We supply own-brand learning toys to two large retail chains, which reopen our prices every year. They want a talking robot figure that teaches numbers and sums to children from three years.

1. The toy stands on a table as a robot with a face, arms, hands and feet. It need not move.
2. It has a touch pad of 24 keys (0 to 20, plus, minus, equals), with centres at least 13 mm apart, and four separate mode keys (three games and power) that click under the finger.
3. A face of 7 x 5 lights shows numerals at least 40 mm high and simple expressions. The toy holds five minutes of speech.
4. It runs at 4.5 V on AA cells (IEC LR6, up to 14.5 x 50.5 mm), which only a parent with a tool can reach. A reversed cell must do no harm, and a forgotten toy must put itself to sleep.
5. To suit the shelf it is at most 270 mm high, 185 mm wide and 85 mm deep, and weighs at most 600 g with cells.
6. It stands on a 10 degree slope. On a level table it neither tips nor slides when a child presses any key with one finger.
7. Whatever a child can grip or press withstands 70 N. After a drop of 850 mm on any side nothing has come off and the cells are still shut in.
8. It shows at least four strong colours that can't chip or wear off. The face and the number keys wipe clean.
9. We need 50,000 a year. This is a cheap toy and its price will be pushed down further, so use common bought parts wherever possible.
10. It will be assembled by hand. Lights, keys and sound must be tested before the toy is closed.

## Design

**A light toy under a finger**

The awkward need is the sixth. I expect about 520 g with cells, which is 5.1 N. The depth limit keeps the feet short, so I take round soles of 75.2 mm, flat to a radius of 36.6 mm. The top row of keys will lie 133.5 mm above the table. With the mass centred over the soles, a push there tips the toy at 5.1 x 36.6 / 133.5 = 1.4 N. At a friction of 0.3 it slides at 1.5 N.

That decides the touch pad. A tactile switch under each number key would be the obvious choice, but a common one needs 1.6 N. Even a toy at the full 600 g tips at 5.9 x 36.6 / 133.5 = 1.6 N on the top row, which leaves no margin. A lighter one of about 1.0 N would stay below the 1.4 N, but 24 caps and switches cost more than a flat pad. So I use a membrane: a 0.125 mm polyester overlay, a thin carbon-faced disc at each key, a 0.125 mm spacer with 10.6 mm windows, and a 0.8 mm board with two gilt combs a key. I estimate 0.3 to 0.8 N to close a key, still to be tested. The board could have been a printed film, but a board takes the ribbon's solder joints on its back and gives the fingers a firm ground. The price is 24 small discs to place by hand.

The keys stand in rows of 5, 6, 5, 5 and 3, and the closest centres are 14.8 mm apart.

The mode keys have to click, so they do get tactile switches. They sit low, at 45 mm, where tipping takes 5.1 x 36.6 / 45.2 = 4.1 N. Sliding comes first: the common switch's 1.6 N is more than the 1.5 N at which the toy slides. Ballast of 25 g would barely cover it, and I leave it out for cost. Instead I take the lighter switch of about 1.0 N, in the same size. A child's full push mustn't land on a switch. Each cap closes its switch at about 0.4 mm, and at 0.9 mm its flange lands on a frame screwed to the front shell. A rubber pad between cap and switch takes up the difference.

**Where face, voice and cells go**

One hollow body, split into a front and a rear shell, makes head, neck and torso together. A separate head would add a joint that has to survive the pull test, and nothing has to turn. Both shells are ABS with 2.4 mm walls, injection moulded, as this volume justifies. The openings for the limbs lie in the seam, so the moulds form them without slides.

For the face I compare a ready-made matrix block with 35 single lamps. The block ties us to one supplier's size. Common round 8 mm LEDs at 9.8 mm pitch give a numeral 4 x 9.8 + 7.2 = 46.4 mm high. A moulded grid gives each lamp its own tunnel and a 7.2 mm dot, so that light doesn't leak into the next. A tinted polycarbonate window, 1.5 mm thick, is bonded on the grid. The grid lies on a ledge of the shell, so a push on the face goes into the shell and not into the lamps.

Three AA cells lie crosswise in the torso's back, in a well 46.5 mm high; upright, cells and springs would need 56.6 mm. The door is 72 mm high and leaves only 19.5 mm of flat back above it. A 40 mm speaker doesn't fit there, and the chest is full of keys, so the speaker goes into the back of the head, behind 61 holes of 2.6 mm. A foam ring and a retainer with two screws hold it.

At each plus contact two ribs stand 0.6 mm proud of the plate, 6.5 mm apart. A cell's pip (5.5 mm across, at least 1 mm high) passes between them. The flat end of a reversed cell doesn't, and the circuit stays open.

The display is scanned row by row: 7 lamps x 18 mA = 0.13 A. With 0.4 A for the speaker, the peak is about 0.55 A. The controller, a voice chip with 340 s of speech, a resettable fuse and the mode switches share one main board low in the torso. Of these only the switches are in the model yet. The power key and a timer put the toy to sleep.

**Colours and limbs that stay on**

Paint on one large moulding would chip, so each colour is its own moulding: green body, purple crest and shoes, yellow ears, red arms and soles, white hands. Every extra piece is also something to pull off. Snaps or glue at the body would make each pull test depend on the worker's care. Instead, hands, arms, shoulders and feet have tongues or eyes that lie over the bosses of the shells' own screws. Twelve screws close the body, and eight of them also lock the limbs. Ears and crest have lugs and flanges trapped in slotted ribs.

I check the thin places at 70 N:

- Crest, pulled up: 35 N on each flange at a 3 mm lever is 105 N mm. On 18 x 2 mm that gives 9 MPa.
- Shoulder, pulled out: beside the eye 4.3 x 2.8 mm remain, which gives 6 MPa.
- Hand, pushed back halfway out on the fist: 70 x 6.8 = 476 N mm on a tongue of 16.4 x 3.0 mm would give 19 MPa. Toward the fist's outer tip the stress doubles and would come near the yield of ABS, about 40 MPa. So the tongue is 4 mm thick at the hip, which gives 2 x 19 x (3/4)² = 21 MPa at the tip.

Nothing is driven, so there are no motors or bearings to size. To save moulds, the ear, the shoulder pieces, the sole and both arm halves serve left and right. Hands, shoes, toe caps and ankle discs need a version for each side.

The battery door hooks in below and closes with one captive M3 screw in a brass insert. In a fall on the back the cells strike it from inside: 0.07 kg x 9.81 x 0.85 m = 0.6 J. Five cross ribs spread that blow. I estimate that the door still bows 5.7 mm at about 40 MPa, so it is the piece I trust least. ABS would be at its yield there. So the door is moulded in polycarbonate, which is about as stiff but yields only at about 60 MPa; it costs more, and its green has to be matched.

**Wiring and building it**

A 10-way ribbon serves the 4 x 6 key matrix, and a 12-way ribbon runs up the neck to the display. Two pairs of leads come from speaker and cells, each tied to a screw tower. No two plugs on the main board have the same number of ways, so a swap can't go unnoticed.

The front shell carries nearly everything. Grid, window and keypad go in from its front. It is then laid face down, and mode keys, frame and boards go in from behind. Crest, ears and limbs are then laid into the seam. Speaker and contacts are fitted to the rear shell, whose leads have slack to hold it 70 mm above the front one. In that state everything can be plugged in and tested before the twelve screws are driven. Later only the cell door needs opening.

**Check against the brief**

1. Standing figure: met; all limbs are fixed.
2. Number keys: met; 24 at 14.8 mm or more, against 13 mm. Mode keys: four; whether the click of their 1.0 N switches is clear enough has to be tested.
3. Face: met, at 46.4 mm against 40 mm, and its dots also show a smile. Speech: room for 340 s against 300 s, once the voice chip is drawn in; the recordings are still to be made. How bright the yellow lamps look through the blue tint, each lit a fifth of the time, is to be tested; if dim, they need a lighter tint.
4. Cells: met for the tool, and for size: bays of 14.7 x 55.8 mm leave the largest LR6 5.3 mm for its spring. The guard ribs hold a reversed cell only 0.6 mm off the plate and leave a pip 0.5 mm a side, so they are to be tested with cells of several makes. The sleep timer depends on firmware still to be written, so it and the sleep current are to be tested.
5. Size: met, at 244.5 x 167 x 75 mm against 270 x 185 x 85 mm. Mass: by estimate 520 g against 600 g, which the pieces' volumes must still confirm.
6. Slope: met. With its mass centred over the soles, the toy would tip at 10 degrees only if the centre of mass lay above 36.6 / tan 10 = 208 mm, in the upper half of the head. At a friction of 0.3 it slides only at about 17 degrees. Number keys: to be tested; 0.8 N should close them, but more than 1.4 N on the top row tips the toy. Mode keys: met up to the click, since 1.0 N is less than the 1.5 N at which the toy slides at a friction of 0.3; the switch's tolerance must stay within that. A child who pushes on harder can still shift it, and how often that happens is to be tested. Rubber under the soles must curb the sliding. Against tipping, the largest soles and mass allowed give only 5.9 x 41.5 / 133.5 = 1.8 N, so I have to ask the buyer how hard a press counts.
7. 70 N: to be tested, above all at the hands, the cemented arm joints, the staked toe caps and ankle discs, and the key frame between its screws; all but the hands still need a sum. Drop: to be tested; the door is the weak spot.
8. Colours: met with five, as they go right through the mouldings. Wiping: the pad is one flat sheet and the face is closed, but how the pad's print lasts is to be tested.
9. Volume: the processes suit it. Price: not costed, which has to be done before release. Lamps, switches, speaker and plugs are common types; the carbon-faced discs and the voice chip with its recordings are harder to replace.
10. Test before closing: met, if the front shell lies in a nest that leaves face and keys open from below.

design.py (build123d, millimetres) builds the pieces and their assembly, and ends with product, the parts list, where each made piece names the folder of its shop programs. Its other words: bodies: what moves as one, the first standing still; joins: how the copies of a body hold; joints: a tree, each at 0 in the pose drawn; flexible: thin and springy; cables: drawn only; order: each copy with the way it comes from, and how far; show: about six seconds of the product at work; flexes: a piece that bends as the hinge; in_place: wound, tied or threaded where it sits; yearly: how many are made in a year; spec: the ratings, loads, sizes and flows of such a product; turn: leaves its place by turning. Part 1 of 3:

FILE: design.py
"""Talking numbers robot: a standing toy with a 7 x 5 light face, a 24-key touch pad and four mode keys."""

import math
from functools import cache

from build123d import *


# Mouldings
WALL = 2.4  # of shells, door, shoulder domes, arms and soles
TRIM_WALL = 2  # of crest, ears, hands and shoes
RIB = 1.0  # at its tip
DRAFT, POST_DRAFT = 0.6, 1  # of ribs and pockets, and of round bosses
PLAY = 0.15  # a side, between two mouldings
LIP, LIP_H, LIP_LEAD = 1.2, 2.5, 0.5  # lip and rebate of the seam, and the lip's lead-in
LEAD_IN = 0.4  # on bosses, towers, eyes and notches
FAR = 150

# Head and torso: right halves of their outlines (x, z), from the top down. The seam is at y = 0.
HEAD_SEAM = [(0, 240), (16.5, 239), (32, 235), (47, 226.5), (55.8, 211.3), (58.2, 194), (55, 177.5), (45.5, 164.7), (31, 156.7), (15.5, 153.7), (0, 153.2)]
HEAD_BROW = [(0, 225), (15, 225), (29.5, 225), (43.3, 222.6), (51.3, 210.4), (52.4, 194), (49.3, 178.5), (41.3, 167.3), (28.5, 161.5), (14, 160.3), (0, 160.3)]
HEAD_BACK = [(0, 219), (12, 218.5), (23, 217), (33.5, 213), (42, 205), (47, 194), (47, 181), (40, 169.5), (27.5, 163), (13.5, 161), (0, 160.5)]
FACE = [(0, 220), (14, 220), (27.5, 220), (38, 216.5), (44.5, 207), (46.5, 194), (45, 180.5), (38, 170), (26.5, 164.5), (13, 163.5), (0, 163.5)]
TORSO_SEAM = [(0, 151.5), (18.5, 151.3), (36, 149.8), (47.5, 145.5), (54, 136.5), (58.5, 121), (62, 102.5), (63.4, 82), (63.4, 62.5), (62.5, 48), (58.5, 38), (48, 31.3), (34, 26.8), (21.5, 23), (12.5, 15.2), (6, 12.6), (0, 12.2)]
TORSO_FRONT = [(0, 149), (17.5, 148.8), (33, 147.3), (42, 142.5), (47.5, 133.5), (51.5, 119), (54.3, 101.5), (55.3, 82), (54.8, 63.5), (53, 51), (50.5, 42), (43, 36.5), (31, 32), (19.5, 27.5), (10.8, 19.8), (5.3, 17.2), (0, 16.7)]
TORSO_BACK = [(0, 137), (15, 137), (29, 136), (38.5, 132.5), (45, 125.5), (49.5, 114), (53, 99), (56, 82), (58, 64), (58, 51), (54.5, 42), (44.5, 36.5), (31, 33), (18.5, 29), (10, 21.5), (5, 19), (0, 18.5)]
PAD = [(0, 145.2), (16.5, 144.9), (31, 143.4), (40, 138.5), (45, 128), (47.6, 113), (49.3, 97.5), (50.2, 81), (49.2, 68.5), (43, 62), (30, 60.4), (15.5, 60.2), (0, 60.1)]
BROW_Y, CHEST_Y = -27.5, -30.7
HEAD_BACK_Y, BACK_Y = 25.5, 26.5
HEAD_EDGE = [(0, 0), (0.3, 0.07), (0.55, 0.18), (0.76, 0.36), (0.9, 0.58), (0.975, 0.8), (1, 1)]  # shares of depth and of inset
TORSO_EDGE = [(0, 0), (0.3, 0.07), (0.55, 0.16), (0.75, 0.3), (0.9, 0.53), (0.975, 0.78), (1, 1)]
FACE_RIM = [(0, 0), (0.06, 0.35), (0.24, 0.65), (0.58, 0.88), (1, 1)]
FACE_RIM_INSIDE = [(0, 0), (0.12, 0.25), (0.48, 0.58), (1, 1)]
PAD_RIM, PAD_RIM_W = [(0, 0), (0.11, 0.38), (0.42, 0.76), (1, 1)], 4.2
NECK = [(145.5, 38, 23.5, 19), (149.5, 32.5, 22, 15), (153.5, 29, 19.5, 12), (157.5, 30.5, 20, 14), (161.5, 33.5, 17.5, 17), (166, 36, 13, 18)]  # z, half width, front, rear
NECK_Z, NECK_SQUARE = 153, 3

# Face
FACE_Z, DOT_PITCH, COLUMNS, ROWS = 193.3, 9.8, 7, 5
DOT_D = 7.2
SMILE = [".o...o.", "o.o.o.o", ".......", "o.....o", ".ooooo."]
PANEL_Y, PANEL_T, MASK_T = -20.8, 1.5, 1.2  # a closed, tinted window on the light grid's mask
FLOOR_T = 2.2  # behind face and pad
MASK_Y = PANEL_Y + PANEL_T
LEDGE_Y = MASK_Y + MASK_T
LED_D, LED_H, LED_FLANGE, LED_PITCH = 8, 11, (9, 2), 2.54  # the usual round 8 mm lamp
LED_GAP = 0.6  # from a lamp's tip to the window, and from its flange to the grid
BOARD_T, BOARD_R = 1.6, 1.5
DISPLAY_Y = MASK_Y + LED_GAP + LED_H
GRID_CELL, GRID_W, GRID_H, GRID_R = 8.9, 69.7, 50.1, 4  # at the tunnels' mouths
GRID_Y = DISPLAY_Y - LED_FLANGE[1] - LED_GAP
GRID_PEGS, GRID_PEG_D, GRID_PEG_HOLE = [(s * 2.5 * DOT_PITCH, DOT_PITCH / 2) for s in (1, -1)], 2.4, 2.6  # they register the board
DISPLAY_HOLE = 3.4  # wide, so that the screws leave the board where the pegs put it
DISPLAY_W, DISPLAY_H, DISPLAY_WING, DISPLAY_TONGUE = 70, 51, (86, 22), (38, 6.5)
DISPLAY_SCREWS = [(x, z) for x in (-39.2, 39.2) for z in (-7, 7)]
DISPLAY_SOCKET_Z = -28.5
DOTS = [((c - (COLUMNS - 1) / 2) * DOT_PITCH, ((ROWS - 1) / 2 - r) * DOT_PITCH) for r in range(ROWS) for c in range(COLUMNS)]

# Crest: z, half width, front, rear, middle, squareness
CREST = [(224.5, 34.5, 29.4, 16, 0, 7), (229, 34, 29, 15.5, 0, 7), (233.5, 33.2, 27.7, 13.5, 0, 6.5), (237.5, 31, 24, 11.5, -1, 5.5), (240.6, 27, 18.7, 9.5, -3, 5),
         (242.6, 21, 13.3, 7.8, -4.5, 4), (243.9, 13, 8, 5.5, -5.5, 3), (244.5, 4.5, 2.8, 2.3, -6, 2.2)]
CREST_Z = CREST[0][0]
CREST_FLANGE, CREST_FLANGE_Y, CREST_RIB_X = (40, 9, 2), -3, 37.5  # reach, half length, thickness
BAR_Z, BAR_L, BAR_H, BAR_PROUD, BAR_BOW = (228.8, 232.4, 235.8, 238.8), 43.5, 1.9, 1.2, 500
CARRIER_BACK, CARRIER_END = TRIM_WALL + 1.6, -15.5  # the bars' carrier: its back under the crest's outside, and its last y

# Ears: radius and x of the outline, from the root outward
EAR_R, EAR_ROOT, EAR_STEP, EAR_FACE, EAR_DISH = 18.1, 48.4, 58, 63, (10.2, 60)
EAR_RIM_R, EAR_Y = 15.2, -1.8
EAR_LUG, EAR_RIB_Z = (20.4, 5, 2), 19.4  # reach, half width, thickness

# Touch pad: z, count and pitch of each row of keys
KEY_ROWS = [(133.5, 5, 14.8), (118, 6, 15.2), (102.4, 5, 19.6), (86.5, 5, 20.7), (69.2, 3, 15.8)]
KEYS = [((k - (count - 1) / 2) * pitch, z) for z, count, pitch in KEY_ROWS for k in range(count)]
PAD_Y, PAD_PLAY = -26, 0.3
FILM = 0.125  # flat polyester: a key closes at 0.3 to 0.8 N, and the standing toy tips at 1.4 N on the top row
SPACER_T, SPACER_HOLE, VENT_W, KEY_BOARD_T = 0.125, 10.6, 3, 0.8
CONTACT_D, CONTACT_T = 13, 0.05  # a disc of carbon-faced film spans each window; the overlay's adhesive is as thick, and is left off there
KEY_SWING = math.degrees(math.atan(2 * SPACER_T / SPACER_HOLE))  # about the rim of its window in the spacer
KEY_BOARD_Y = PAD_Y + FILM + CONTACT_T + SPACER_T
PAD_FLOOR_Y = KEY_BOARD_Y + KEY_BOARD_T
TAIL_Z, TAIL_CHANNEL = 94.5, (21, 1.1)  # the ribbon's pads, and the channel in which it is bonded under the key board
TAIL_SLOT_Z, TAIL_SLOT = 109.5, (24, 7)  # its plug passes through

# Mode keys and main board
MODE_Z, MODE_PITCH, MODE_W, MODE_H, MODE_R, MODE_PROUD = 45.2, 21.7, 19, 10.2, 2, 0.2
MODE_X = [(k - 1.5) * MODE_PITCH for k in range(4)]
MODE_FLANGE, MODE_TRAVEL, MODE_PLAY = (20.8, 12.6, 1.2), 0.25, 0.3  # the flange stands clear of the wall, so that no switch is held down
MODE_Y = CHEST_Y + WALL + MODE_PLAY
MODE_STOP = 0.9  # a key closes its switch at 0.4 and lands on the key frame here; its pad gives the rest, and passes on 15 N at most
MODE_PAD = (15, 6.2, 3)  # rubber of 40 Shore A
FRAME_Y, FRAME_W, FRAME_Z, FRAME_FOOT_W = -22.6, 84, (30, 38.4, 57.7), 53
FRAME_RAIL, FRAME_WINDOW, FRAME_PILLAR = (10.4, 1.3), (8.2, 7.2), (8.4, 2.5)  # span and thickness; round a switch; diameter and depth of socket
FRAME_SCREWS = [(x, 54.7) for x in (MODE_X[0], MODE_X[-1])]  # below, the frame shares the main board's screws
MAIN_Y, MAIN_W, MAIN_Z = -17.5, 78, (30.5, 39, 82)
MAIN_FOOT_W = 52
MAIN_SCREWS = [(-21.7, 34.6), (21.7, 34.6), (-34, 77), (34, 77)]
PLUG_PITCH, SOCKET_H, PLUG_H = 2, 6, 8  # JST PH
SOCKETS = {"keys": (10, 0, 77.5), "display": (12, 0, 69.5), "cells": (2, -31, 64), "speaker": (3, 22, 69.5)}  # ways, x, z: no two plugs are alike

# Shoulders and arms
SHOULDER_X, SHOULDER_Z, SHOULDER_TILT = 53.6, 133.3, 33
DOME_R, DOME_H, BAND_R, BAND_H, CUFF_R, CUFF_H = 17.5, 20, 19, 6.6, 12.3, 11.3
SPIGOT_R, STUB_R, STUB_H = 16.3, 8.4, 3.5
DOME_EYE = (-24.5, 8.5)
CUFF_DOG, STUB_KEY, CLOCK_PLAY = (4, 2.2), (2.4, 1.1), 0.05  # width and height: dogs clock the dome on the cuff, a key the cuff on the arm
TONGUE_T, TONGUE_W, EYE_D, EYE_W = 3, 16, 6.1, 10.4  # each limb has a tongue with an eye that lies over a screw's boss
ARM_Y = 3  # the arms hang this far behind the seam, and the cuffs lean back to them
ARM = [(60.8, 119.1, 11.3, 27), (62.5, 113.1, 10.9, 20), (64, 106.9, 10.4, 13), (65.1, 100.5, 9.9, 6), (65.4, 93.7, 9.4, 1)]  # x, z, radius and tilt at each groove
ARM_TOP_R, WRIST, GROOVE = 11.6, (65.4, 90.6, 9.3, 0), 0.8
ARM_EYE, ARM_PINS, ARM_PIN_D = (46, 103), [(66.3, 114), (68.7, 96.5)], 2.4
ARM_TONGUE_T, ARM_RIB_Z, ARM_RIB_T = 4, (101.5, 108.5), 1.4  # the ribs lead the tongue's pull to the outer wall

# Hands: the fist's outline (y, z) on the hip, and the creases between fingers and thumb by their distance round it
HAND = [(2, 103), (7.5, 99), (12.5, 89.5), (17, 80.5), (18.5, 71), (15.5, 62.8), (5.5, 60.8), (-5, 62.2), (-12.7, 64.8), (-16, 71), (-17.6, 78.5), (-14.5, 85), (-7.2, 91), (-3, 99)]
HAND_CREASES, CREASE = (54.5, 65, 74.5, 87.8), (1.6, 1.5, 11)  # depth, half width, and sweep toward the wrist
HAND_TOP = (13, 9.5, 75.5)  # height off the hip, y, z
HAND_DOME = [(0, 1, 1), (0.22, 0.965, 1), (0.44, 0.895, 1), (0.63, 0.79, 0.9), (0.78, 0.65, 0.65), (0.9, 0.46, 0.25), (0.97, 0.26, 0), (1, 0.07, 0)]  # shares of height, size and crease
HIP_X = 63.7
HAND_EYE, HAND_TONGUE_T, HAND_HIP_T = (46, 76.5), 3.6, 4  # the tongue's thickness at its tip and at the hip

# Feet
FOOT_X, SOLE_R, SOLE_H, SOLE_EDGE = 46, 37.6, 9.4, 2.4
SOLE_BORE, SHOE_LIP_R = 34.55, 34.2
SHOE = [(FOOT_X, 35.2, 35.2, 35.2, SOLE_H, 0), (46, 32.6, 33.3, 34, 15.2, 5), (45.2, 28.3, 29.5, 31.5, 22, 13.5), (44, 24.6, 24.6, 28.5, 28.6, 23)]  # x, half width, front, rear, z, tilt
ANKLE_X, ANKLE_R, TROUGH = 43.3, 19.3, (2.7, 2)  # the trough lies inside a rim of this width, this deep
ANKLE_TOP, ANKLE_TILT, ANKLE_ROOF = 37, 12, 3
FOOT_EYE, FOOT_EYE_Y = (48, 44), -8.8  # two eyes on one screw, as far before the seam as behind it
HEEL_EYE = (9.6, 14.4, 3.2)  # the rear one takes the screw's tower: bore, width, thickness
SOLE_SCREW_R, SOLE_SCREW_Z, SOLE_SCREW_X = 10.5, 25, -3
TOE_X, TOE_W, TOE_H, TOE_GAP, TOE_PROUD, TOE_RIB_Z = 51.4, 36.6, 15.3, 0.05, (1.3, 2.3, 2.3, 1.8), (12.7, 17.3, 21.6)
DISC_TURN, DISC_Z, DISC_R, DISC_PROUD, DISC_SLOT = 17, 24.2, 9.8, 2.1, (12.5, 2.2, 0.8)
PEG_D, STAKE_D, STAKE_H = 2.6, 4.4, 1
PEG_L, PEG_TILT = 4.4, 25  # each peg points down at the shoe's open bottom, so that a straight staking tip reaches it
TOE_PEGS, TOE_PEG_Z = (42, 61), 17.5  # x and z on the shoe's outside
DISC_PEGS, DISC_PEG_Z = (5, 12.5), 25.5  # y and z
TOE_WAY = Vector(0, -1, 0).rotate(Axis.X, -PEG_TILT)
DISC_WAY = Vector(1, 0, 0).rotate(Axis.Y, -PEG_TILT)

# Screws in plastic: 2.6 thread-forming
SCREW_D, PILOT, CLEAR, BOSS_D, POCKET_D, POCKET_WALL = 2.6, 2.2, 2.9, 5.6, 5.6, 1.5
EYE_PLAY = 0.1
SEAM_BOSS_Y = TONGUE_T / 2 + EYE_PLAY
SCREW_L, BOARD_SCREW_L = 10, 8
HEAD_SCREW_X = 39.2
SHOULDER = Plane((SHOULDER_X, 0, SHOULDER_Z)).rotated((0, -SHOULDER_TILT, 0))
DOME_SCREW = SHOULDER.from_local_coords((DOME_EYE[0], 0, DOME_EYE[1]))
HEAD_SCREWS = [(s * HEAD_SCREW_X, SEAM_BOSS_Y, FACE_Z + t * EAR_RIB_Z) for s in (1, -1) for t in (1, -1)]
EYES = [(DOME_SCREW.X, DOME_SCREW.Z, 0, TONGUE_T), (*ARM_EYE, ARM_Y, ARM_TONGUE_T), (*HAND_EYE, 0, HAND_HIP_T), (*FOOT_EYE, FOOT_EYE_Y, TONGUE_T)]  # x, z, y, thickness
CHEST_SCREWS = [(s * x, y + t / 2 + EYE_PLAY, z) for s in (1, -1) for x, z, y, t in EYES[:3]]
HIP_SCREWS = [(s * FOOT_EYE[0], FOOT_EYE_Y + SEAM_BOSS_Y, FOOT_EYE[1]) for s in (1, -1)]
SHELL_SCREWS = HEAD_SCREWS + CHEST_SCREWS + HIP_SCREWS
BOSS_RELIEF = (3.2, 13)  # cored from the pad's side, to keep the pins short

# Cell well for three IEC LR6 (AA) cells, 14.5 x 50.5 at most
CELL_D, CELL_L, CELL_PITCH, CELL_Z, CELL_Y = 14.3, 50.3, 15.9, 77.5, 16.6
PLATE_T, PLATE_H, PLATE_TAB = 0.4, 12, (3.4, 5.2)  # the tab's width, and its reach once bent
TAB_HOLE = (1.2, 3.4)  # diameter, and distance from the bend
SPRING_D, SPRING_WIRE, SPRING_L, SPRING_FREE = 5, 0.5, 5.5, 9.5
WELL_L, WELL_W, WELL_Y = CELL_L + SPRING_L + 2 * PLATE_T, 3 * CELL_PITCH - 1.2, CELL_Y - 7.35
DIVIDER_H, PLATE_SLOT, PLATE_GROOVE, PLATE_PLAY = 8, 1.1, 1.5, 0.3  # each plate's outer edge stands in a groove of this depth
CELL_ENDS = [(1, CELL_Z - CELL_PITCH), (-1, CELL_Z), (1, CELL_Z + CELL_PITCH)]  # the way that each cell's plus points, and its z
GUARD_GAP, GUARD_T, GUARD_H, GUARD_PROUD = 6.5, 1.2, 9, 0.6  # two ribs at each plus contact pass the LR6 pip (5.5 across, 1 high), and keep a flat end off the plate
MARK_X, MARK_L, MARK_W, MARK_DEPTH = 18, 6, 1.2, 0.3  # plus and minus in the floor of each bay
SCOOP_X, SCOOP_W, SCOOP_REACH, SCOOP_Y = 16, 16, 13, CELL_Y - 1.5  # room for a fingertip beside the top cell's plus end
DOOR_W, DOOR_H, DOOR_R, DOOR_PLAY = 64, 72, 3, 0.25
DOOR_Y, DOOR_Z, DOOR_SCREW_Z = BACK_Y - WALL, 81.5, 110.5
DOOR_EDGE = DOOR_Z - DOOR_H / 2
DOOR_BOSS_D, DOOR_SEAT_Y, INSERT_Y, INSERT = 9.4, 21.9, 13.9, (4, 4)  # M3 captive screw in a knurled brass insert: diameter, length
HOOK_X, HOOK, HOOK_PLAY = 17, (12, 4.5, 2), 0.2  # width, reach, thickness: 3.4 of flat grip, of which a drop on the back draws in 1.2
DOOR_RIB_L, DOOR_RIB_T = 50, 1.2
DOOR_RIBS = [*((CELL_Z + k * CELL_PITCH, 4) for k in (-0.5, 0.5)), *((CELL_Z + k * (WELL_W / 2 - 1.1), 3) for k in (-1, 1)), (DOOR_SCREW_Z - 4.3, 2)]  # z and height: between the cells, beside them, and at the screw

# Speaker in the back of the head
SPEAKER_Y, GRILLE_D, GRILLE_PITCH = HEAD_BACK_Y - WALL - 1, 2.6, 4
RETAINER_X, RETAINER_Y, RETAINER_W = 26.5, 15, 10
CUSHION, CUSHION_FITTED = (40.2, 34.2, 3), 2  # foam ring on the rim: outside, bore, thickness
SPEAKER_D = 40  # outside diameter
SPEAKER_H = 5.5  # depth over all
SPEAKER_RIM = 2.6  # width of the gasket on the rim
SPEAKER_RIM_H = 0.7  # gasket thickness
SPEAKER_TRAY = 3  # basket depth, rim to floor
SPEAKER_FLOOR = 32.6  # diameter of the basket's floor
SPEAKER_CUP = 17  # magnet cup diameter
SPEAKER_VENT = 3.5  # vents in the floor
CUSHION_Y = SPEAKER_Y - SPEAKER_RIM_H - 0.5

# Cable ties 2.5 x 100, which hold the cells' and the speaker's leads to two screw towers
LEAD_D, TIE_Y, TIE_BUNDLE, TIE_W, TIE_T, TIE_HEAD = 1.2, 13, 10.4, 2.5, 1, (5, 4.7, 3.6)
TIE_TOWERS = [(-HAND_EYE[0], HAND_EYE[1]), (DOME_SCREW.X, DOME_SCREW.Z)]
TOWER_R = POCKET_D / 2 + POCKET_WALL + (TIE_Y + TIE_W / 2 - SEAM_BOSS_Y) * math.tan(math.radians(POST_DRAFT))

# Tactile switch 6 x 6 x 8 under each mode key
TACT_W, TACT_H, TACT_BODY, TACT_BUTTON, TACT_PINS = 6, 8, 3.5, 3.5, (6.5, 4.5)

UP = (Align.CENTER, Align.CENTER, Align.MIN)
FRONT, REAR = -1, 1
SUBTRACT, INTERSECT = Mode.SUBTRACT, Mode.INTERSECT


def tan(degrees):
    return math.tan(math.radians(degrees))


def facing(side, x=0, y=0, z=0):
    """A sketch plane that looks to the front or the rear, with its own y upward."""
    return Plane((x, y, z), x_dir=(-side, 0, 0), z_dir=(0, side, 0))


def sideways(x, y, z):
    """A sketch plane that looks along +x, with its own y upward."""
    return Plane((x, y, z), x_dir=(0, 1, 0), z_dir=(1, 0, 0))


def slab(x0, x1, y0, y1, z0, z1):
    return Solid.make_box(abs(x1 - x0), abs(y1 - y0), abs(z1 - z0), Plane((min(x0, x1), min(y0, y1), min(z0, z1))))


def cone(plane, d, length, draft=POST_DRAFT):
    """A round post or hole that starts on the plane with diameter d and widens by the draft."""
    return Solid.make_cone(d / 2, d / 2 + length * tan(draft), length, plane) if draft else Solid.make_cylinder(d / 2, length, plane)


def block(plane, w, h, length, r=0.0, draft=DRAFT):
    """A rib or pocket that starts on the plane, w by h, and widens by the draft."""
    ends = []
    for at in (0, length):
        more = at * tan(draft)
        wire = Wire.make_rect(w + 2 * more, h + 2 * more)
        ends.append(plane.offset(at) * (wire.fillet_2d(r + more, wire.vertices()) if r else wire))
    return Solid.make_loft(ends, ruled=True)


def post(plane, d, length):
    """A boss or tower with a lead-in at its tip, which lies on the plane."""
    r = d / 2
    return turned((0, 0), (r - LEAD_IN, 0), (r, 1.5 * LEAD_IN), (r + length * tan(POST_DRAFT), length), (0, length)).moved(plane.location)


def eye(plane, d, depth):
    """A hole with a lead-in in the face that lies on the plane, and the room in front of it."""
    r, mouth = d / 2, d / 2 + 1.5 * LEAD_IN
    return turned((0, -depth), (r, -depth), (r, -LEAD_IN), (mouth, LEAD_IN / 2), (mouth, FAR), (0, FAR)).moved(plane.location)


def notch(side, x0, x1, z0, z1, floor):
    """A notch in one shell from the seam to its floor, with a lead-in at its mouth."""
    steps = [(-side * (LIP_H + 1), LEAD_IN), (0, LEAD_IN), (side * 2 * LEAD_IN, 0), (floor, 0)]
    return Solid.make_loft([facing(FRONT, (x0 + x1) / 2, y, (z0 + z1) / 2) * Wire.make_rect(x1 - x0 + 2 * more, z1 - z0 + 2 * more) for y, more in steps], ruled=True)


def pilot(plane, depth):
    """The hole for a thread-forming screw, with its lead-in."""
    return [cone(plane, PILOT, depth, -DRAFT), Solid.make_cone(SCREW_D / 2 + 0.2, PILOT / 2 - 0.1, 0.6, plane)]


def outline(half, inset=0.0):
    """The points of a whole symmetric outline, moved inward by inset."""
    points = [Vector(*p) for p in half + [(-x, z) for x, z in half[-2:0:-1]]]
    moved = []
    for before, p, after in zip(points[-1:] + points[:-1], points, points[1:] + points[:1]):
        u, v = p - before, after - p
        along = (u * v.length**2 + v * u.length**2).normalized()
        moved.append((p.X + inset * along.Y, p.Y - inset * along.X))
    return moved


def knots(points):
    steps = [math.dist(a, b) for a, b in zip(points, points[1:] + points[:1])]
    return [sum(steps[:k]) for k in range(len(steps) + 1)]


def loop(points, spacing):
    return Wire([Edge.make_spline([Vector(*p) for p in points], periodic=True, parameters=spacing)])


def shape(half, inset=0.0, y=0.0):
    """The flat face inside an outline, upright at y."""
    return Face(loop([(x, y, z) for x, z in outline(half, inset)], knots(outline(half))))


def prism(half, inset, y0, y1):
    return Solid.extrude(shape(half, inset, y0), (0, y1 - y0, 0))


def sections(start, end, y0, y1, edge, width, count):
    """Sections at even steps along an edge profile that leads from one outline at y0 to another at y1."""
    depth = abs(y1 - y0)
    profile = Edge.make_spline([Vector(h * depth, s * width) for h, s in edge])
    shares = [(p.X / depth, p.Y / width) for p in (profile.position_at(k / count) for k in range(1, count))]
    return [[(a[0] + (b[0] - a[0]) * s, y0 + (y1 - y0) * h, a[1] + (b[1] - a[1]) * s) for a, b in zip(start, end)] for h, s in [(0, 0), *shares, (1, 1)]]


def run_on(rings, wall):
    """The room inside a shell runs on past the seam."""
    return [[tuple(2.3 * u - 1.3 * v for u, v in zip(a, b)) for a, b in zip(*rings[:2])]] + rings if wall else rings


def lofted(rings, half=None, ruled=False):
    spacing = knots(outline(half) if half else rings[0])
    return Solid.make_loft([loop(ring, spacing) for ring in rings], ruled)


def oval(x, y, z, across, front, rear, square=2.0, tilt=0.0, count=16):
    """A level or sloping section: square 2 gives an ellipse, more a rounded box."""
    points = []
    for k in range(count):
        c, s = math.cos(2 * math.pi * (k / count + 0.25)), math.sin(2 * math.pi * (k / count + 0.25))
        r = (abs(c) ** square + abs(s) ** square) ** (-1 / square)
        points.append((x + across * r * c, y + (rear if s > 0 else front) * r * s, z + across * r * c * tan(tilt)))
    return points


def hit(solid, start, way):
    """The first point of a solid on a ray, and the normal there."""
    return solid.find_intersection_points(Axis(start, way))[0]


def turned(*lines):
    """A solid of revolution about z from corner points (radius, z); a list of two points is an arc through the first."""
    with BuildPart() as body:
        with BuildSketch(Plane.XZ):
            with BuildLine():
                last = lines[0]
                for step in (*lines[1:], lines[0]):
                    ThreePointArc(last, *step) if isinstance(step, list) else Line(last, step)
                    last = step[-1] if isinstance(step, list) else step
            make_face()
        revolve(axis=Axis.Z)
    return body.part


def both_sides(solid):
    return [solid, solid.mirror(Plane.YZ)]


def handed(part, side):
    return part if side > 0 else part.mirror(Plane.YZ)


# ---------------------------------------------------------------- shells


def head_body(side, wall):
    seam = outline(HEAD_SEAM, wall)
    if side == REAR:
        return lofted(run_on(sections(seam, outline(HEAD_BACK, wall / 4), 0, HEAD_BACK_Y - wall, HEAD_EDGE, 16, 10), wall), HEAD_SEAM)
    brow, floor = outline(HEAD_BROW), wall * FLOOR_T / WALL
    rim = sections(brow, outline(FACE, -floor), BROW_Y + wall, LEDGE_Y + floor, FACE_RIM_INSIDE if wall else FACE_RIM, 5, 5)
    return lofted(run_on(sections(seam, brow, 0, BROW_Y + wall, HEAD_EDGE, 9, 12) + rim[1:], wall), HEAD_SEAM)


def torso_body(side, wall):
    face, y = (TORSO_BACK, BACK_Y) if side == REAR else (TORSO_FRONT, CHEST_Y)
    with BuildPart() as torso:
        add(lofted(run_on(sections(outline(TORSO_SEAM, wall), outline(face, wall / 3), 0, y - side * wall, TORSO_EDGE, 9, 11), wall), TORSO_SEAM))
        if side == FRONT:  # the pad's recess
            floor = wall * FLOOR_T / WALL
            add(lofted(sections(outline(PAD, -PAD_RIM_W - floor / 2), outline(PAD, -floor), CHEST_Y + wall - 0.3, PAD_FLOOR_Y + floor, PAD_RIM, PAD_RIM_W, 6), PAD), mode=SUBTRACT)
    return torso.part


def neck_body(side, wall):
    waist = min(NECK, key=lambda row: row[1])
    rows = [(z, *waist[1:]) for z in (NECK[0][0] - 3, NECK[-1][0] + 3)] if wall else NECK
    wires = []
    for z, across, front, rear in rows:
        across, deep = across - wall, (rear if side == REAR else front) - wall
        ring = [(x * (1 - 0.04 * y / deep), side * y, z) for x, y, _ in oval(0, 0, z, across, deep, deep, NECK_SQUARE, count=24)]
        ring = ring[-6:] + ring[:7]
        if wall:
            ring = [(across * 1.01, -side * 4, z), *ring, (-across * 1.01, -side * 4, z)]
        wires.append(Wire([Edge.make_spline([Vector(*p) for p in ring]), Edge.make_line(ring[-1], ring[0])]))
    return Solid.make_loft(wires)


@cache
def half_body(side, wall=0.0):
    """Head, neck and torso on one side of the seam; with a wall, the room inside it."""
    with BuildPart() as body:
        add(torso_body(side, wall))
        add(neck_body(side, wall))
        add(head_body(side, wall))
    return body.part


def seam_plug(inset, y0, y1):
    """The seam's outline, set in: the rebate for the lip."""
    waist = min(row[1] for row in NECK) - inset
    with BuildPart() as plug:
        add([prism(HEAD_SEAM, inset, y0, y1), prism(TORSO_SEAM, inset, y0, y1)])
        add(slab(-waist, waist, y0, y1, NECK[0][0], NECK[-1][0]))
    return plug.part


def lip_body():
    """The lip's outside, with its lead-in."""
    steps = [(-1, LIP), (LIP_H - 2 * LIP_LEAD, LIP), (LIP_H, LIP + LIP_LEAD)]
    waist, low, high = min(row[1] for row in NECK), NECK[0][0], NECK[-1][0]
    with BuildPart() as lip:
        add([Solid.make_loft([shape(half, inset, y).outer_wire() for y, inset in steps], ruled=True) for half in (HEAD_SEAM, TORSO_SEAM)])
        add(Solid.make_loft([facing(FRONT, 0, y, (low + high) / 2) * Wire.make_rect(2 * (waist - inset), high - low) for y, inset in steps], ruled=True))
    return lip.part


def shoulder_room():
    half = BAND_H / 2 + PLAY
    with BuildPart() as room:
        add([dome_body(PLAY), cone(Plane.XY.offset(DOME_H - 1), 2, 1.6)])
        add(turned((0, half), (DOME_R + 2 * PLAY, half), [(BAND_R + PLAY, 0), (DOME_R + 2 * PLAY, -half)], (0, -half)))
        add(cuff_body(PLAY))
    return room.part.moved(SHOULDER.location)


@cache
def seam_openings(side):
    """Where crest, ears, shoulders, arms, hands and ankles pass through the seam."""
    slot, (reach, half, t) = HAND_HIP_T / 2 + PLAY, (size + PLAY for size in EAR_LUG)
    wide, arm = TONGUE_W / 2 + 0.2 + PLAY, ARM_TONGUE_T / 2 + PLAY
    at_arm = ARM_EYE[0] + 9, HIP_X + 2, ARM_EYE[1] - wide, ARM_EYE[1] + wide
    right = [
        cone(sideways(EAR_ROOT - 0.2, EAR_Y, FACE_Z), 2 * (EAR_R + PLAY), EAR_FACE - EAR_ROOT, 0),
        notch(side, EAR_ROOT - 0.2, EAR_ROOT + t, FACE_Z - reach, FACE_Z + reach, EAR_Y + side * half),
        shoulder_room(),
        notch(side, *at_arm, ARM_Y + arm) if side == REAR else slab(*at_arm[:2], ARM_Y - arm, ARM_Y + arm, at_arm[2] - LEAD_IN, at_arm[3] + LEAD_IN),
        notch(side, HIP_X - 5, HIP_X + 2, HAND_EYE[1] - wide, HAND_EYE[1] + wide, side * slot),
        ankle_body(PLAY),
    ]
    return [crest_body(PLAY), *(each for one in right for each in both_sides(one))]


def lip_gaps():
    y = (0, LIP_H + 1)
    right = [
        slab(EAR_ROOT - 4, HIP_X, *y, FACE_Z - EAR_LUG[0] - 1, FACE_Z + EAR_LUG[0] + 1),
        cone(facing(REAR, SHOULDER_X - 1, 0, SHOULDER_Z + 2), 2 * DOME_H + 4, LIP_H + 1, 0),
        slab(HAND_EYE[0], HIP_X + 2, *y, HAND_EYE[1] - TONGUE_W / 2 - 1.5, HAND_EYE[1] + TONGUE_W / 2 + 1.5),
        slab(ANKLE_X - ANKLE_R - 2, HIP_X + 2, *y, SOLE_H, FOOT_EYE[1]),
    ]
    return [slab(-CREST_FLANGE[0] - 1, CREST_FLANGE[0] + 1, *y, CREST_Z - 4, CREST[-1][0]), *(each for one in right for each in both_sides(one))]


def seam_ribs(side):
    """Slotted ribs that hold the ears' lugs and the crest's flanges"""
    start = HEAD_SCREW_X + (BOSS_D / 2 + 0.4 if side == REAR else 0)
    low, top = FACE_Z + EAR_RIB_Z + (BOSS_D / 2 + 0.4 if side == REAR else 1.8), CREST_Z + 15  # the crest's rib stands on the screw's boss
    _, half, t = (size + PLAY for size in CREST_FLANGE)
    with BuildPart() as ribs:
        for s in (1, -1):
            add(block(facing(side, start + 10, 0, FACE_Z + s * EAR_RIB_Z), 20, RIB, 28))
        add(block(facing(side, CREST_RIB_X, 0, (low + top) / 2), RIB, top - low, 28))
        add(notch(side, 0, FAR, CREST_Z - PLAY, CREST_Z + t, CREST_FLANGE_Y + side * half), mode=SUBTRACT)
    return [each for rib in ribs.part.solids() for each in both_sides(rib)]


def boss_reliefs(more=0.0):
    d, depth = BOSS_RELIEF
    return [cone(facing(FRONT, x, PAD_FLOOR_Y + depth + more, z), d + 2 * more, depth + 2) for x, _, z in CHEST_SCREWS]


@cache
def front_blank():
    """The front shell before the openings in its seam are cut."""
    display = [(x, DISPLAY_Y, FACE_Z + z) for x, z in DISPLAY_SCREWS]
    main = [(x, MAIN_Y, z) for x, z in MAIN_SCREWS[2:]]
    pillars = [(x, FRAME_Y + FRAME_PILLAR[1], z) for x, z in MAIN_SCREWS[:2]]
    frame = [(x, FRAME_Y, z) for x, z in FRAME_SCREWS]
    with BuildPart() as lip:
        add(lip_body())
        add(lip_gaps(), mode=SUBTRACT)
    with BuildPart() as inside:  # bosses and ribs
        add([post(facing(FRONT, *at), BOSS_D, at[1] - CHEST_Y) for at in CHEST_SCREWS + HIP_SCREWS + pillars])
        add([cone(facing(FRONT, *at), BOSS_D, at[1] - CHEST_Y) for at in HEAD_SCREWS + display + main + frame])
        for x, z, y, t in EYES:  # each eye lies on its boss's ribs
            add(both_sides(block(facing(FRONT, x, y - t / 2 - EYE_PLAY, z), RIB, EYE_W, y - CHEST_Y)))
        for x, z, y, t in EYES[1:3]:  # those of arm and hand are tied to the side wall
            add(both_sides(block(facing(FRONT, x + 10, y - t / 2 - 2 * EYE_PLAY, z), 20, RIB, y - CHEST_Y)))
        add(seam_ribs(FRONT))
        add(half_body(FRONT, WALL / 3).fuse(slab(-ARM_EYE[0] - 7, ARM_EYE[0] + 7, 0, 2 * ARM_Y, ARM_EYE[1] - 7, ARM_EYE[1] + 7)), mode=INTERSECT)
    with BuildPart() as shell:
        add(half_body(FRONT))
        add(lip.part)
        add(half_body(FRONT, WALL), mode=SUBTRACT)
        add(inside.part)
        with BuildSketch(facing(FRONT, 0, CHEST_Y + WALL + 1, MODE_Z)):
            with Locations(*[(x, 0) for x in MODE_X]):
                RectangleRounded(MODE_W + 0.4, MODE_H + 0.4, MODE_R + 0.2)
        extrude(amount=WALL + 2, mode=SUBTRACT)
        with BuildSketch(facing(FRONT, 0, LEDGE_Y + FLOOR_T + 0.5, FACE_Z)):  # the light grid's window
            RectangleRounded(GRID_W + 0.5, GRID_H + 0.5, GRID_R + 0.25)
        extrude(amount=FLOOR_T + 1, mode=SUBTRACT)
        with BuildSketch(facing(FRONT, 0, PAD_FLOOR_Y + FLOOR_T + 0.5, TAIL_SLOT_Z)):  # the key ribbon's slot and channel
            RectangleRounded(*TAIL_SLOT, 1)
        extrude(amount=FLOOR_T + 1, mode=SUBTRACT)
        add(slab(-TAIL_CHANNEL[0] / 2, TAIL_CHANNEL[0] / 2, PAD_FLOOR_Y - 1, PAD_FLOOR_Y + TAIL_CHANNEL[1], TAIL_Z - 3.5, TAIL_SLOT_Z), mode=SUBTRACT)
        for places, floor in ((HEAD_SCREWS, LEDGE_Y + 1.7), (CHEST_SCREWS + main, PAD_FLOOR_Y - 1), (HIP_SCREWS + pillars, CHEST_Y + 2), (frame, CHEST_Y + 1.5), (display, LEDGE_Y - 1)):
            add([hole for at in places for hole in pilot(facing(FRONT, *at), at[1] - floor)], mode=SUBTRACT)
        add(boss_reliefs(), mode=SUBTRACT)
    return shell.part


def make_front_shell():
    with BuildPart() as shell:
        add(front_blank())
        add(seam_openings(FRONT), mode=SUBTRACT)
    return shell.part


def door_outline(more, y):
    with BuildSketch(facing(REAR, 0, y, DOOR_Z)) as door:
        RectangleRounded(DOOR_W + 2 * more, DOOR_H + 2 * more, DOOR_R + more)
    return door.sketch


def rear_pockets(more=0.0):
    """Cell well, finger scoop, door seat and screw pockets as the back shows them; more gives the walls round them"""
    out = BACK_Y + 2
    with BuildPart() as pockets:
        with BuildSketch(facing(REAR, 0, WELL_Y - more, CELL_Z)):
            Rectangle(WELL_L + 2 * more, WELL_W + 2 * more)
            with GridLocations(WELL_L - PLATE_SLOT, 0, 2, 1):
                Rectangle(PLATE_SLOT + 2 * more, WELL_W + 2 * PLATE_GROOVE + 2 * more)
        extrude(amount=out - WELL_Y + more, taper=-DRAFT)
        top = CELL_Z + WELL_W / 2
        add(block(facing(REAR, SCOOP_X, SCOOP_Y - more, top), SCOOP_W + 2 * more, 2 * (SCOOP_REACH + more), out - SCOOP_Y + more, 3 + more) & slab(-FAR, FAR, -FAR, FAR, top - 1, FAR))
        add(slab(-DOOR_RIB_L / 2 - 0.6 - more, DOOR_RIB_L / 2 + 0.6 + more, DOOR_SEAT_Y - more, out, top - 1, DOOR_RIBS[-1][0] + DOOR_RIB_T + more))  # for the door's top rib
        extrude(door_outline(DOOR_PLAY + more, DOOR_Y - more), out - DOOR_Y + more)
        add(cone(facing(REAR, 0, DOOR_SEAT_Y - more, DOOR_SCREW_Z), DOOR_BOSS_D + 0.6 + 2 * more, out - DOOR_SEAT_Y + more))
        add(cone(facing(REAR, 0, DOOR_SEAT_Y - 0.5 - more, DOOR_SCREW_Z), 6.6 + 2 * more, 1))  # for the retaining washer
        tower = more * POCKET_WALL / TRIM_WALL
        add([(post if more else cone)(facing(REAR, x, y + TRIM_WALL - more, z), POCKET_D + 2 * tower, out - y - TRIM_WALL + more) for x, y, z in SHELL_SCREWS])
    return pockets.part


def hook_windows():
    """Openings in the door's seat, through which its hooks reach behind the back wall"""
    w, reach, _ = HOOK
    sides, edge = (HOOK_X - w / 2 - 0.4, HOOK_X + w / 2 + 0.4), DOOR_EDGE - DOOR_PLAY
    return both_sides(slab(*sides, DOOR_Y - 5, DOOR_Y, edge - reach - 1, edge + reach + 2))


def cell_guards():
    """They stand through notches in the contact plates, and their faces lie proud of them"""
    reach = PLATE_T + GUARD_PROUD
    return [block(facing(FRONT, s * WELL_L / 2, WELL_Y + GUARD_H, z + t * (GUARD_GAP + GUARD_T) / 2), 2 * reach, GUARD_T, GUARD_H + 0.5) for s, z in CELL_ENDS for t in (1, -1)]


@cache
def rear_blank():
    """The rear shell before the openings in its seam are cut."""
    inner = HEAD_BACK_Y - WALL
    with BuildPart() as inside:
        add(rear_pockets(TRIM_WALL))
        add(cone(facing(REAR, 0, INSERT_Y, DOOR_SCREW_Z), 2 * INSERT[0], DOOR_SEAT_Y - INSERT_Y - 2))
        add(seam_ribs(REAR))
        add([cone(facing(REAR, s * RETAINER_X, RETAINER_Y, FACE_Z), BOSS_D, HEAD_BACK_Y - RETAINER_Y) for s in (1, -1)])
        seat = SPEAKER_D / 2 + 0.2
        add(turned((seat - SPEAKER_RIM, 0), (seat, 0), (seat + 0.1, -2.8), (seat + 1.3, -2.8), (seat + 1.4, 2), (seat - SPEAKER_RIM, 2)).moved(facing(REAR, 0, SPEAKER_Y, FACE_Z).location))
        add(half_body(REAR, WALL / 3).fuse(slab(-FOOT_EYE[0] - 7, FOOT_EYE[0] + 7, FOOT_EYE_Y, 0, FOOT_EYE[1] - 7, FOOT_EYE[1] + 7)), mode=INTERSECT)
    with BuildPart() as shell:
        add(half_body(REAR))
        add(half_body(REAR, WALL), mode=SUBTRACT)
        add(seam_plug(LIP - PLAY, -1, LIP_H + 0.2), mode=SUBTRACT)  # rebate
        add(inside.part)
        add(rear_pockets(), mode=SUBTRACT)
        for s in (1, -1):  # dividers, cut back at one end for the bridging plate
            add(block(facing(FRONT, s * (PLATE_SLOT + 0.5) / 2, WELL_Y + DIVIDER_H, CELL_Z + s * CELL_PITCH / 2), WELL_L - PLATE_SLOT + 0.5, RIB, DIVIDER_H + 0.5))
            for z in (CELL_Z - CELL_PITCH, CELL_Z + CELL_PITCH):  # slots for the plates' tabs
                add(slab(s * WELL_L / 2, s * (WELL_L / 2 - PLATE_SLOT), WELL_Y - 3, WELL_Y, z - 2, z + 2), mode=SUBTRACT)
        add(cell_guards())
        with BuildSketch(facing(FRONT, 0, WELL_Y)):  # polarity marks
            for s, z in CELL_ENDS:
                with Locations((MARK_X, z), (-MARK_X, z)):
                    Rectangle(MARK_L, MARK_W)
                with Locations((s * MARK_X, z)):
                    Rectangle(MARK_W, MARK_L)
        extrude(amount=MARK_DEPTH, mode=SUBTRACT)
        add(hook_windows(), mode=SUBTRACT)
        add(cone(facing(REAR, 0, INSERT_Y, DOOR_SCREW_Z), *INSERT, 0), mode=SUBTRACT)  # the door's screw draws the insert against the shoulder
        add(cone(facing(REAR, 0, INSERT_Y, DOOR_SCREW_Z), 3.4, DOOR_SEAT_Y - INSERT_Y, 0), mode=SUBTRACT)
        add([cone(facing(REAR, x, y - 1, z), CLEAR, 4, 0) for x, y, z in SHELL_SCREWS], mode=SUBTRACT)
        add([hole for s in (1, -1) for hole in pilot(facing(REAR, s * RETAINER_X, RETAINER_Y, FACE_Z), inner + 0.5 - RETAINER_Y)], mode=SUBTRACT)
        with BuildSketch(facing(REAR, 0, inner - 0.5, FACE_Z)):  # speaker grille
            Circle(GRILLE_D / 2)
            for ring in range(1, 5):
                with PolarLocations(ring * GRILLE_PITCH, 6 * ring):
                    Circle(GRILLE_D / 2)
        extrude(amount=WALL + 1, mode=SUBTRACT)
    return shell.part


def make_rear_shell():
    with BuildPart() as shell:
        add(rear_blank())
        add(seam_openings(REAR), mode=SUBTRACT)
    return shell.part


# ---------------------------------------------------------------- head trim


@cache
def crest_body(more=0.0):
    """The crest's outside, grown by more; less than nothing gives the room inside it."""
    rings, widths = [], [(row[1], row[0]) for row in CREST]
    for k, (z, across, front, rear, y, square) in enumerate(CREST):
        (a, za), (b, zb) = widths[max(k - 1, 0)], widths[min(k + 1, len(CREST) - 1)]
        lean = math.atan2(a - b, zb - za)
        out, z = more * math.cos(lean), z + more * math.sin(lean) if k else z - abs(more)
        rings.append(oval(0, y, z, across + out, front + out, rear + out, square, count=40))
    return lofted(rings, ruled=more < 0)


def bar_slots():
    with BuildPart() as slots:
        for z in BAR_Z:
            with BuildSketch(facing(FRONT, 0, -8, z)):
                SlotOverall(BAR_L + 0.3, BAR_H + 0.3)
            extrude(amount=FAR / 4)
    return slots.part


@cache
def crest_blank():
    reach, half, t = CREST_FLANGE
    with BuildPart() as crest:
        add(crest_body())
        add(slab(-reach, reach, CREST_FLANGE_Y - half, CREST_FLANGE_Y + half, CREST_Z, CREST_Z + t))  # flanges
        add(crest_body(-TRIM_WALL), mode=SUBTRACT)
    return crest.part


def make_crest():
    with BuildPart() as crest:
        add(crest_blank())
        add(bar_slots(), mode=SUBTRACT)
    return crest.part


def make_crest_ribs():
    """Four bars on one carrier, which lies against the crest's inside."""
    with BuildPart() as carrier:
        add(crest_body(-TRIM_WALL - 0.05))
        add(block(facing(REAR, 0, CHEST_Y, (CREST_Z + 1.3 + BAR_Z[-1] + 1.3) / 2), BAR_L + 2, BAR_Z[-1] - CREST_Z, CARRIER_END - CHEST_Y, draft=1), mode=INTERSECT)
    with BuildPart() as ribs:
        add(carrier.part)
        for z in BAR_Z:
            middle = hit(crest_body(), (0, -FAR, z - 0.4), (0, 1, 0))[0].Y - BAR_PROUD
            with BuildPart(mode=Mode.PRIVATE) as bar:
                for y, more in ((CARRIER_END, 0.26), (middle - 0.5, -0.1)):
                    with BuildSketch(facing(FRONT, 0, y, z)):
                        SlotOverall(BAR_L + more, BAR_H + more)
                loft(ruled=True)
                add(Solid.make_cylinder(BAR_BOW, 4, Plane((0, middle + BAR_BOW, z - 2), x_dir=(0, 1, 0), z_dir=(0, 0, 1))), mode=INTERSECT)
                fillet(bar.faces().sort_by(Axis.Y)[0].edges(), 0.75)
            add(bar.part)
        add(crest_body(-CARRIER_BACK), mode=SUBTRACT)
    return ribs.part


def make_ear():
    """About its own z, which is measured from the robot's middle."""
    dish_r, dish = EAR_DISH
    reach, half, t = EAR_LUG
    with BuildPart() as ear:
        add(turned((0, dish), (dish_r - 0.4, dish), (dish_r, EAR_FACE), (EAR_RIM_R - 0.3, EAR_FACE), (EAR_RIM_R, EAR_STEP), (EAR_R - 0.5, EAR_STEP - 0.6), (EAR_R, EAR_ROOT),
                   (EAR_R - TRIM_WALL, EAR_ROOT), (EAR_R - TRIM_WALL - 0.4, EAR_STEP - 2.6), (EAR_RIM_R - 1.8, EAR_STEP - TRIM_WALL), (EAR_RIM_R - 2, EAR_FACE - TRIM_WALL),
                   (dish_r + 1.8, EAR_FACE - TRIM_WALL), (dish_r + 1.5, dish - TRIM_WALL), (0, dish - TRIM_WALL)))
        rims = ear.edges().filter_by(GeomType.CIRCLE)
        fillet([e for e in rims if min(abs(e.center().Z - EAR_FACE), abs(e.center().Z - EAR_STEP), abs(e.radius - EAR_R + 0.5)) < 0.01], 1.1)
        add([slab(-half, half, s * (EAR_R - 1.3), s * reach, EAR_ROOT, EAR_ROOT + t) for s in (1, -1)])  # lugs
    return ear.part


def make_face_panel():
    with BuildPart() as panel:
        add(prism(FACE, 0.1, MASK_Y, PANEL_Y))
    return panel.part


def make_light_grid():
    """Its mask backs the window and lies on the shell's ledge, which takes every push on the face. Each lamp has a tunnel behind its dot"""
    deep = GRID_Y - LEDGE_Y
    with BuildPart() as grid:
        add(prism(FACE, 0.2, LEDGE_Y, MASK_Y))
        add(block(facing(FRONT, 0, GRID_Y, FACE_Z), GRID_W, GRID_H, deep, GRID_R))
        add([post(facing(FRONT, x, DISPLAY_Y + BOARD_T + 1, FACE_Z + z), GRID_PEG_D - 0.1, DISPLAY_Y + BOARD_T + 1 - GRID_Y) for x, z in GRID_PEGS])
        add([block(facing(FRONT, x, GRID_Y, FACE_Z + z), GRID_CELL, GRID_CELL, deep, 3, -0.5) for x, z in DOTS], mode=SUBTRACT)
        with BuildSketch(facing(FRONT, 0, LEDGE_Y, FACE_Z)):
            with Locations(*DOTS):
                Circle(DOT_D / 2)
        extrude(amount=MASK_T, mode=SUBTRACT)
    return grid.part


# ---------------------------------------------------------------- touch pad and mode keys


def pad_sheet(inset, t):
    """The pad's outline, lying in its own xy with the product's x and z."""
    return prism(PAD, inset, 0, -t).rotate(Axis.X, -90)


def make_overlay():
    """Flat: its keys are print."""
    with BuildPart() as overlay:
        add(pad_sheet(PAD_PLAY, FILM))
    return overlay.part


def make_spacer():
    """Adhesive on both sides; a vent joins the keys of each row"""
    with BuildPart() as spacer:
        add(pad_sheet(PAD_PLAY, SPACER_T))
        with BuildSketch():
            with Locations(*KEYS):
                Circle(SPACER_HOLE / 2)
            for z, count, pitch in KEY_ROWS:
                with Locations((0, z)):
                    Rectangle((count - 1) * pitch, VENT_W)
        extrude(amount=SPACER_T, mode=SUBTRACT)
    return spacer.part


def make_key_board():
    with BuildPart() as board:
        add(pad_sheet(PAD_PLAY, KEY_BOARD_T))
    return board.part

def make_mode_key():
    """Its own z = 0 is the flange's face; the pad in its hollow lies on the switch's button."""
    w, h, t = MODE_FLANGE
    top, seat = MODE_PLAY + WALL + MODE_PROUD, MODE_Y - (MAIN_Y - TACT_H - MODE_PAD[2])
    with BuildPart() as key:
        add(block(Plane.XY.offset(top).reverse(), MODE_W - 0.1, MODE_H - 0.1, top, MODE_R, 1))
        fillet(key.faces().sort_by(Axis.Z)[-1].edges(), 0.4)
        with BuildSketch():  # flange
            RectangleRounded(w, h, MODE_R)
        extrude(amount=-t)
        add(block(Plane.XY.offset(seat).reverse(), MODE_PAD[0] + 0.6, MODE_PAD[1] + 0.6, top + t, 1, 1), mode=SUBTRACT)
    return key.part


def make_key_pad():
    w, h, t = MODE_PAD
    with BuildPart() as pad:
        with BuildSketch():
            RectangleRounded(w, h, 1)
        extrude(amount=t)
    return pad.part


def frame_sockets():
    return [eye(facing(FRONT, x, FRAME_Y, z), BOSS_D + 2 * PLAY, FRAME_PILLAR[1]) for x, z in MAIN_SCREWS[:2]]


def make_key_frame():
    """The mode keys' stop: their flanges land on its rails, and four screws lead the push into the front shell, past switches and board"""
    (low, step, top), (span, t), stop = FRAME_Z, FRAME_RAIL, MODE_Y + MODE_FLANGE[2] + MODE_STOP
    right = [(FRAME_FOOT_W / 2, low), (FRAME_FOOT_W / 2 + 4, step), (FRAME_W / 2, step), (FRAME_W / 2, top)]
    with BuildPart() as frame:
        with BuildSketch(facing(REAR, 0, FRAME_Y)) as plate:
            Polygon(*right, *[(-x, z) for x, z in right[::-1]], align=None)
            fillet(plate.vertices(), 1)
            with Locations(*[(x, MODE_Z) for x in MODE_X]):
                RectangleRounded(*FRAME_WINDOW, 0.8, mode=SUBTRACT)
        extrude(amount=TRIM_WALL)
        add([block(facing(REAR, 0, stop, MODE_Z + s * span / 2), FRAME_W - 1, t, FRAME_Y - stop) for s in (1, -1)])
        add([block(facing(REAR, x, stop, MODE_Z), t, span, FRAME_Y - stop) for x in (0, MODE_PITCH, -MODE_PITCH, FRAME_W / 2 - 2, 2 - FRAME_W / 2)])
        add([cone(facing(FRONT, x, MAIN_Y, z), FRAME_PILLAR[0], MAIN_Y - FRAME_Y - TRIM_WALL) for x, z in MAIN_SCREWS[:2]])
        add(frame_sockets(), mode=SUBTRACT)
        add([cone(facing(REAR, x, FRAME_Y, z), CLEAR, MAIN_Y - FRAME_Y, 0) for x, z in MAIN_SCREWS[:2] + FRAME_SCREWS], mode=SUBTRACT)
    return frame.part


# ---------------------------------------------------------------- arms


def dome_body(more=0.0):
    base = BAND_H / 2 if more >= 0 else 0
    with BuildPart() as dome:
        with BuildSketch(Plane.XZ):
            Ellipse(DOME_R + more, DOME_H + more)
            with Locations((0, base)):
                Rectangle(FAR, FAR, align=(Align.MIN, Align.MIN), mode=INTERSECT)
        revolve(axis=Axis.Z)
    return dome.part


def leaning(*rings):
    """A cone of the cuff from circles (radius, z), whose middles lead from the band's back to the arm's."""
    return Solid.make_loft([Wire.make_circle(r, Plane((0, ARM_Y * (-z - BAND_H / 2) / (CUFF_H - BAND_H / 2), z))) for r, z in rings])


def cuff_body(more=0.0):
    top, low = -BAND_H / 2, -CUFF_H - more
    return leaning((DOME_R - 0.5 + more, top), ((DOME_R + CUFF_R) / 2 + 0.3 + more, (top + low) / 2), (CUFF_R + more, low))


def dome_pins():
    """The eye, with a lead-in on each face, as the one dome serves both sides."""
    return [eye(facing(side, DOME_EYE[0], side * (TONGUE_T / 2 - 0.05), DOME_EYE[1]), EYE_D, TONGUE_T / 2 - 0.05) for side in (FRONT, REAR)]


def dome_blank():
    x, z = DOME_EYE
    with BuildPart() as dome:
        add(dome_body())
        add(turned((0, 0.1), (SPIGOT_R - 0.3, 0.1), (SPIGOT_R, 0.5), (SPIGOT_R, BAND_H / 2), (0, BAND_H / 2)))
        add(block(Plane(((x - EYE_W / 2 - 10) / 2, 0, z + EYE_W / 2), z_dir=(0, 0, -1)), -x + EYE_W / 2 - 10, TONGUE_T - 0.2, z + EYE_W / 2 - BAND_H / 2, 0.6, 0.55))  # eye
        add(dome_body(-WALL), mode=SUBTRACT)
        add(slab(-DOME_R, DOME_R, -CUFF_DOG[0] / 2 - CLOCK_PLAY, CUFF_DOG[0] / 2 + CLOCK_PLAY, 0, CUFF_DOG[1] + 0.2), mode=SUBTRACT)  # notches for the cuff's dogs
    return dome.part


def make_shoulder_dome():
    with BuildPart() as dome:
        add(dome_blank())
        add(dome_pins(), mode=SUBTRACT)
    return dome.part


def make_shoulder_band():
    half, bore = BAND_H / 2, SPIGOT_R + 0.1
    with BuildPart() as band:
        add(turned((bore, 0), (bore + 0.04, half - 0.4), (bore + 0.25, half), (DOME_R + PLAY, half), [(BAND_R, 0), (DOME_R + PLAY, -half)], (bore + 0.25, -half), (bore + 0.04, 0.4 - half)))
    return band.part


def make_shoulder_cuff():
    """Dogs and keyways let it go on in two ways only, which give the left and the right arm"""
    top, floor, inner, bore = -BAND_H / 2, TRIM_WALL - CUFF_H, SPIGOT_R - 1.3, STUB_R + 0.1
    half, high = CUFF_DOG[0] / 2, CUFF_DOG[1]
    with BuildPart() as dogs:
        with BuildSketch(Plane.YZ):
            Polygon((-half, top), (half, top), (half, high - LEAD_IN), (half - LEAD_IN, high), (LEAD_IN - half, high), (-half, high - LEAD_IN), align=None)
        extrude(amount=DOME_R, both=True)
        add(turned((0, high), (SPIGOT_R - 0.3, high), (SPIGOT_R, high - LEAD_IN), (SPIGOT_R, top), (0, top)), mode=INTERSECT)
    with BuildPart() as cuff:
        add(cuff_body())
        add(turned((0, -0.1), (SPIGOT_R - 0.3, -0.1), (SPIGOT_R, -0.5), (SPIGOT_R, top), (0, top)))  # spigot and hollow
        add(dogs.part)
        add(cone(Plane.XY.offset(top), 2 * inner, high - top, DRAFT), mode=SUBTRACT)
        add(leaning((inner, top), (inner - 1.2, (top + floor) / 2), (CUFF_R - 1, floor)), mode=SUBTRACT)
        add(turned((0, floor), (bore, floor), (bore, 0.4 - CUFF_H), (bore + 0.4, -CUFF_H), (0, -CUFF_H)).moved(Pos(0, ARM_Y, 0)), mode=SUBTRACT)
        with Locations((0, ARM_Y, -CUFF_H)):
            Box(2 * (STUB_R + STUB_KEY[1] + 0.2), STUB_KEY[0] + 2 * CLOCK_PLAY, TRIM_WALL, align=UP, mode=SUBTRACT)
    return cuff.part


def arm_circle(x, z, r, tilt, lean=0):
    """A section of the arm; lean gives an end face its draft in the rear half."""
    return Wire.make_circle(r, Plane((x, 0, z), x_dir=(-1, 0, -tan(tilt)), z_dir=(-tan(tilt), lean * tan(POST_DRAFT), 1)))


def under_shoulder(depth):
    at = SHOULDER.from_local_coords((0, 0, -depth))
    return at.X, at.Z


def torso_flank(gap):
    """The torso's outline, set out by a gap, with draft behind the arm's seam."""
    return Solid.make_loft([shape(TORSO_SEAM, -gap - y * tan(POST_DRAFT), y).outer_wire() for y in (-1, ARM_TOP_R + 1)], ruled=True)


@cache
def arm_body():
    """The ribbed arm behind its own seam, flat against the torso, with its stub for the cuff."""
    rows = [(*under_shoulder(CUFF_H + PLAY), ARM_TOP_R, SHOULDER_TILT, 1), *((*row, 0) for row in ARM), (*WRIST, -1)]
    stub = [(CUFF_H + 1, STUB_R), (CUFF_H - STUB_H + 0.5, STUB_R), (CUFF_H - STUB_H, STUB_R - 0.5)]
    with BuildPart() as arm:
        for a, b in zip(rows, rows[1:]):
            edge, start, end = GROOVE * 1.2 / math.dist(a[:2], b[:2]), GROOVE * (a != rows[0]), GROOVE * (b != rows[-1])
            steps = [(0, start), (edge / 2, start / 3), (edge * 1.3, 0), (1 - edge * 1.3, 0), (1 - edge / 2, end / 3), (1, end)]
            between = [([u + (v - u) * share for u, v in zip(a, b)], less) for share, less in steps]
            add(Solid.make_loft([arm_circle(x, z, r - less, tilt, lean) for (x, z, r, tilt, lean), less in between], ruled=True))
        add(Solid.make_loft([arm_circle(*under_shoulder(depth), r, SHOULDER_TILT, 1) for depth, r in stub], ruled=True))
        with BuildSketch(SHOULDER.offset(-CUFF_H - 1)):  # the stub's key
            with Locations((STUB_R, 0)):
                Rectangle(2 * STUB_KEY[1], STUB_KEY[0])
        extrude(amount=STUB_H)
        add(slab(0, FAR, -FAR, 0, 0, FAR), mode=SUBTRACT)
        add(torso_flank(PLAY), mode=SUBTRACT)
    return arm.part
